We need a slit valve door, complete with its seal, as a spare part for 200 mm wafer tools. It's the plate that shuts the wafer slot between the transfer chamber and a process chamber. Fabs change it when the seal wears out, and what they complain about is particles and leaks. Figure on 1,500 a year, at about €300 each to make. We're a machining and rubber moulding shop with one vacuum press and a very small clean room crew, so there's nobody to spend half an hour hand-fitting each door.

The tool is fixed. The slot is 32 x 222 mm, call its corners square, in a flat polished seat. Keep the sealing line at least 3 mm outside the slot everywhere. The door moves in a pocket 270 x 57 mm, with 17 mm at most from its back to the top of the free seal. Two slotted clamp blocks hold it with four vented M5 screws on 135 x 25 mm, long way along the slot. An 80 mm air cylinder at 4.6 bar pushes it square onto the seat with about 2,300 N and keeps pushing. It pulls back with no more than that, and only when the pressures are level. Keep the door under 0.6 kg for the sake of the guides.

It has to hold 1e-7 mbar, and 1 bar from either side, leaking less than 1e-9 std cc/s of helium. Metal must never touch the seat: I want 0.4 mm left at full load. It runs at 20 to 120 °C, gets baked at 150 °C, and sees oxygen and NF3 plasma and some chlorine. We'd like a million strokes from it where plasma doesn't eat the seal first.

## Design

## What the seal line has to carry

The slot has square corners, so the corners decide where the sealing line runs. A line 41 x 232 mm with 7.5 mm corner radii passes 4.5 mm outside the long edges, 5 mm outside the ends and 3.6 mm outside the slot's corners. Taking 1 mm off each side at the same radius would leave only 2.2 mm at the corners, below the 3 mm asked.

That line is 533 mm long and encloses 9,460 mm², so 1 bar gives about 950 N. The cylinder pushes throughout, which gives three cases:

| Pressure | Force on the seal | Per mm of line |
|---|---|---|
| 1 bar pushing the door open | 2,300 − 950 = 1,350 N | 2.5 N |
| Level | 2,300 N | 4.3 N |
| 1 bar behind the door | 2,300 + 950 = 3,250 N | 6.1 N |

The first case decides whether it seals. The last decides whether metal stays off the seat.

## Holding the rubber for a million strokes

| Option | For | Against |
|---|---|---|
| O-ring in a dovetail groove | Only the ring is replaced | Rolls and rubs on the groove's lips at each stroke, traps gas beneath it, must be fitted by hand |
| Seal moulded and bonded in an open groove | Cannot roll or rub in the groove, no pocket beneath it, no fitting | The whole door is replaced |

Rubber cost does not separate them: a 3.53 mm O-ring has a section of 9.8 mm², the moulded seal 9.2 mm². Particles and hand work do, so the seal is bonded. The bond must also hold it in the groove if it sticks to the seat on opening: at most 2,300 N over 6 × 533 mm, or 0.7 MPa, still untested.

The compound is perfluoroelastomer (FFKM), 70 Shore A, ordered in a grade rated to at least 232 °C. Cheaper fluorocarbon rubber wears faster in oxygen and fluorine plasma. FFKM is costly, so the section stays small: 9.2 mm² × 533 mm = 4.9 cm³, about 10 g.

## A bead that gives, with somewhere to go

Rubber keeps its volume, so a plain pad filling the groove would be stiff. The seal instead has a narrow bead between two valleys:

- The groove is 6 mm wide at the face and 1.6 mm deep. Its floor curves up into the sides at 1 mm radius, with no undercut.
- The bead stands 1.4 mm above the face, with a 0.6 mm crest radius and 70° flanks. It is 1.9 mm wide at the face.
- Each valley is about 1.4 mm wide and 0.7 mm deep.
- A 0.7 mm land, flush with the face, runs along each edge and shields the bond from plasma.

I estimate that the bead closes by about 0.46, 0.65 and 0.78 mm in the three cases, still to be tested. Against 3.0 mm of rubber from floor to crest, that is 15 to 26%. The metal gap is then 1.4 − 0.78 = 0.62 mm at the highest load. Closing that far displaces about 0.8 mm² of bead section, and the two valleys offer 1.5 mm². At 150 °C the rubber grows by about 10%, or 0.9 mm²; what the valleys can't take fits in the gap above them, 2.7 × 0.62 = 1.7 mm².

## A plate stiff enough for an even squeeze

The clamp screws sit 67.5 mm from the middle and the sealing line ends at 116 mm, so each end overhangs by 48.5 mm. With pressure behind the door, the bead's load less the air load is about 8.1 N/mm along the plate, plus 250 N from the seal's short end. The moment at the screws is 8.1 × 48.5²/2 + 250 × 48.5 ≈ 21,700 N·mm. At the section through the holes this gives about 17 MPa. Tripled for the notch at a hole, that is 51 MPa, against a yield of 275 MPa. Over a million strokes it swings by ±26 MPa, against a fatigue strength of 97 MPa, or about half that under a hard coat. Stiffness matters more: I want the sealing line to bend by less than 0.1 mm.

| Plate | Mass | Result |
|---|---|---|
| Aluminium, 14 mm | 0.45 kg | Ends bend back about 0.06 mm and the middle bows forward about 0.02 mm |
| Aluminium, 10 mm | About 0.31 kg | Bends (14/10)³ = 2.7 times as much, and is too thin for the blind holes |
| Stainless, 14 mm | 1.3 kg | Over the 0.6 kg limit |
| Stainless, 6.5 mm, the most that 0.6 kg allows | 0.6 kg | Bends over three times as much as the 14 mm aluminium |

Aluminium 6061-T6 at 14 mm it is. With the bead the door is 15.4 mm deep; a 16 mm plate would make it 17.4 mm, over the limit.

The outline is 242 x 51 mm with 12.5 mm corners, concentric with the sealing line. It leaves a 2 mm rim outside the seal, 1.7 mm of it flat after the 0.3 mm edge break. Hard anodising protects the metal from the plasma. The groove's lips are broken by 0.1 mm to help the coat run on into the groove.

## Four screws and no leak path

Through-holes would need seals of their own, so the holes are blind and flat-bottomed, 12 mm deep, with 2 mm of metal left. That leaves no path through the plate.

The screws are slackened and retightened while the door aligns itself on the seat, so each hole gets a stainless wire insert, M5 x 7.5. It starts 0.8 mm below the back and ends at 8.3 mm. The tap runs to 10.8 mm; three pitches of lead leave full thread to 8.4 mm. Shared evenly, the opening pull is 2,300/4 = 575 N per insert, besides the screw's preload. Spread over the insert's outside, π × 6.04 × 7.5 = 142 mm², that pull alone is 4 MPa. Even an A2-70 screw tightened to its yield, 6,400 N, makes it only 45 MPa, against the alloy's shear strength of about 200 MPa.

## How each piece is made at 1,500 a year

| Piece | Material | Process | What that asks of the shape |
|---|---|---|---|
| Plate | Aluminium 6061-T6 | Milled in two set-ups, front lapped, hard anodised | Groove open from the front, floor radii to suit the cutter, all edges broken |
| Seal | FFKM | Transfer moulded under vacuum in the primed groove, then post-cured | Sloping flanks, no undercut, flat metal on both sides of the groove |
| Thread insert, 4 | Stainless 304 | Bought, DIN 8140 | Countersunk mouths, thread major diameter 6.04 mm |

A casting would save milling, but its pores leak gas and anodise badly. Wrought plate needs no casting tool either.

Transfer moulding lets the tool shut on the rim and the bare centre before rubber enters. Flash then forms at the groove's edges and none crosses the bead. The volume is about six doors a working day, which suits a single-cavity mould. Cure and post-cure must stay near 180 °C, since more heat would soften the alloy; the compound's maker has to confirm that this is enough.

## Order of assembly

1. Mill, lap and anodise the plate, with the threads masked.
2. Wind in the four inserts and remove their tangs.
3. Prime the groove, mould the seal in it and trim the flash at the groove's edges.
4. Post-cure the whole door, measure the bead and leak test.
5. Wash, bake out in vacuum and bag.

## Check against the brief

| Target | Verdict |
|---|---|
| Sealing line 3 mm outside the slot | Met with the door centred on the slot: 3.6 mm at the corners, which allows it to sit 0.5 mm off centre |
| Pocket 270 x 57 mm, 17 mm deep | Met: 242 x 51 x 15.4 mm |
| Four M5 on 135 x 25 mm | Met |
| Under 0.6 kg | Met: 0.46 kg |
| 0.4 mm metal gap | To be tested; estimate 0.6 mm |
| 1e-7 mbar, 1 bar either way, helium leak | To be tested, and quickly, since helium soaks through rubber in time, in the end at well over 1e-9 std cc/s, so the buyer must say how long it is applied; at least 1,350 N stays on the bead |
| 20 to 120 °C, 150 °C bake | To be tested; the compound's rating is well above this |
| Plasma, chlorine, particles and a million strokes | To be tested |
| 1,500 a year | About six a day; press and clean room time to be confirmed |
| €300 to make | Not costed: compound, coating and shop hours must be priced before release; served by the small FFKM section, stock plate, bought inserts and no hand-fitted seal |

Weak spots:

- A worn seal scraps a good plate.
- The cure's heat may craze the hard coat finely, which could shed particles and let chlorine reach the metal. This stays open until a cured and baked plate has been examined; if it fails, the coat must change.
- The rubber flows meet at the short ends, so those places are inspected on every door.
- FFKM grades shrink differently. More shrinkage than the mould allows for lowers the bead and narrows the gap, so the first doors are measured and the cavity deepened if needed.
- There are no dowels, so the fitter must centre a new door on the slot and close it on its seat before tightening the mount. Nothing yet keeps it within 0.5 mm: a centring gauge has to be designed, or the buyer asked how far the clamp slots let it shift.

design.py (build123d, millimetres) builds the pieces and their assembly, and ends with product, the parts list, where each made piece names the folder of its shop programs. Its other words: joins: how the copies of a body hold; order: each copy with the way it comes from, and how far; stands: false if it is held, hung or bolted down; mounted: what a wall, door or bench holds; part_of: the larger machine; in_place: wound, tied or threaded where it sits; yearly: how many are made in a year; spec: the ratings, loads, sizes and flows of such a product.

FILE: design.py
from math import cos, radians, tan

from build123d import *


# Plate
LENGTH = 242
WIDTH = 51
THICK = 14
CORNER_R = 12.5
EDGE_BREAK = 0.3
RIM = 2
SEAL_W = 6
LIP_BREAK = 0.1  # lets the hard coat run unbroken into the groove
GROOVE_DEPTH = 1.6
GROOVE_R = 1  # the floor curves up into both sides
GROOVE_W = SEAL_W - 2 * LIP_BREAK
CREST_INSET = RIM + SEAL_W / 2

# Seal, 70 Shore A: a bead between two valleys that take the squeezed rubber, and a flush land at each edge
BEAD_H = 1.4  # closing takes 0.46 to 0.78 of it; the rest keeps the plate off the seat
BEAD_R = 0.6  # gives 15% of squeeze with the atmosphere against the door
FLANK_ANGLE = 70  # the flanks run on down into the valleys
LAND = 0.7  # shields the bond from the plasma
VALLEY_R = 0.6

# Mount: two pairs of M5 wire inserts (DIN 8140, holding thread EG M5) for the actuator's clamp blocks
MOUNT_ALONG = 135
MOUNT_ACROSS = 25
SCREW_D = 5
PITCH = 0.8
INSERT_D = 6.04  # major diameter of EG M5
TAP_DRILL = 5.2
TAP_DEPTH = 10.8  # the last three pitches are the tap's lead, beyond the insert
DRILL_DEPTH = 12  # blind and flat-bottomed, so that nothing leaks through
MOUTH_D = 6.5
INSERT_L = 1.5 * SCREW_D
INSERT_SUNK = PITCH  # the first coil lies below the countersink
MOUNTS = [(i * MOUNT_ACROSS / 2, j * MOUNT_ALONG / 2) for i, j in ((-1, -1), (1, -1), (1, 1), (-1, 1))]

# Loads in N: the bead bears the closing force, more or less the atmosphere when one chamber is vented
CLOSING_FORCE = 2300  # the tool's cylinder, 80 bore at 4.6 bar
ATMOSPHERE = 950  # 1 bar inside the crest

# Groove and seal are drawn across a long side, with the origin on the face under the crest
SECTION = Plane(origin=(WIDTH / 2 - CREST_INSET, 0, THICK), x_dir=(1, 0, 0), z_dir=(0, -1, 0))


def crest_line():
    with BuildSketch(Plane.XY.offset(THICK)) as loop:
        RectangleRounded(WIDTH - 2 * CREST_INSET, LENGTH - 2 * CREST_INSET, CORNER_R - CREST_INSET)
    return loop.sketch.wire()


def groove_section():
    with BuildSketch() as groove:
        Rectangle(GROOVE_W, GROOVE_DEPTH, align=(Align.CENTER, Align.MAX))
        fillet(groove.vertices().group_by(Axis.Y)[0], GROOVE_R)
        Trapezoid(SEAL_W, LIP_BREAK, 45, rotation=180, align=(Align.CENTER, Align.MIN))
    return groove.sketch


def make_plate():
    with BuildPart() as plate:
        with BuildSketch():
            RectangleRounded(WIDTH, LENGTH, CORNER_R)
        extrude(amount=THICK)
        chamfer(plate.edges().filter_by(Plane.XY), EDGE_BREAK)
        with BuildSketch(SECTION):
            add(groove_section())
        sweep(path=crest_line(), mode=Mode.SUBTRACT)
        # Tapped holes in the back
        with Locations(*MOUNTS), Locations(Rot(X=180)):
            CounterSinkHole(INSERT_D / 2, MOUTH_D / 2, TAP_DEPTH, counter_sink_angle=90)
            Hole(TAP_DRILL / 2, DRILL_DEPTH)
    return plate.part


def make_seal(bead_h=BEAD_H):
    slope = tan(radians(FLANK_ANGLE))
    apex = bead_h - BEAD_R + BEAD_R / cos(radians(FLANK_ANGLE))  # where the flanks would meet
    foot, lip = apex / slope, SEAL_W / 2 - LAND
    with BuildSketch() as bead:
        Polygon((-foot, 0), (foot, 0), (0, apex), align=None)
        fillet(bead.vertices().sort_by(Axis.Y)[-1], BEAD_R)
    with BuildSketch() as valleys:
        Polygon((foot, 0), ((foot + lip) / 2, -slope * (lip - foot) / 2), (lip, 0), align=None)
        fillet(valleys.vertices().sort_by(Axis.Y)[0], VALLEY_R)
        mirror(about=Plane.YZ)
    with BuildPart() as seal:
        with BuildSketch(SECTION):
            add(groove_section())
            add(bead.sketch)
            add(valleys.sketch, mode=Mode.SUBTRACT)
        sweep(path=crest_line())
    return seal.part


def make_thread_insert():
    with BuildPart() as insert:
        with BuildSketch():
            Circle(INSERT_D / 2)
            Circle(SCREW_D / 2, mode=Mode.SUBTRACT)
        extrude(amount=INSERT_L)
    return insert.part


if __name__ == "__main__":
    plate, seal, thread_insert = make_plate(), make_seal(), make_thread_insert()
    assembly = Compound(children=[
        Location((0, 0, 0)) * plate,  # Plate-1
        Location((0, 0, 0)) * seal,  # Seal-1
        *[Location((x, y, INSERT_SUNK)) * thread_insert for x, y in MOUNTS],  # Thread insert
    ])

INSERTS = [f"Thread insert-{n + 1}" for n in range(len(MOUNTS))]

product = {
    "name": "Slit valve door with bonded seal",
    "yearly": 1500,
    "part_of": "slit valve of a 200 mm wafer transfer chamber",
    "pieces": {
        "Plate": {"folder": "plate", "material": "aluminium 6061-T6", "finish": "#55554e hard anodised aluminium"},
        "Seal": {"folder": "seal", "material": "rubber FFKM", "finish": "#e3e4d4 rubber"},
        "Thread insert": {
            "bought": "wire thread insert DIN 8140 A M5 x 7.5",
            "material": "stainless steel 304",
            "finish": "stainless steel",
            "grams": 0.5,
            "threads": [
                {"male": True, "d": INSERT_D, "pitch": PITCH, "from": [0, 0, 0], "to": [0, 0, INSERT_L]},
                {"male": False, "d": SCREW_D, "pitch": PITCH, "from": [0, 0, 0], "to": [0, 0, INSERT_L]},
            ],
        },
    },
    "joins": [["Seal-1", "Plate-1", "overmould"]],
    "order": [
        {"put": ["Plate-1"]},
        {"put": INSERTS, "from": [0, 0, -1], "travel": 15},  # wound in along their threads
        # Moulded in the groove; then the whole door is post-cured, cleaned and baked out
        {"put": ["Seal-1"], "in_place": "poured"},
    ],
    "stands": False,
    "mounted": INSERTS,  # by the tool's vented screws; its clamp blocks bear on the plate's back
    "spec": {
        "size": [LENGTH, WIDTH, THICK + BEAD_H],
        "grams": 457,
        "wafer": 200,
        "mates": [
            ["Seal-1", "slit 200 low", [0, 0, THICK + BEAD_H], [0, 0, 1]],  # shuts the tool's slit
            *[[insert, f"M{SCREW_D}"] for insert in INSERTS],
        ],
        "vacuum": ["Plate-1", "Seal-1", *INSERTS],
        "mbar": 1e-7,
        "bar": 1,
        "wetted": ["Plate-1", "Seal-1"],
        "meets": ["O2 plasma", "NF3 plasma", "Cl2"],
        "range_c": [20, 120],
        "bake_c": 150,
        "loads": [
            {"on": "Plate-1", "newtons": ATMOSPHERE, "way": [0, 0, -1], "at": [0, 0, THICK]},
            {"on": "Seal-1", "newtons": CLOSING_FORCE + ATMOSPHERE, "way": [0, 0, -1]},
        ],
    },
}
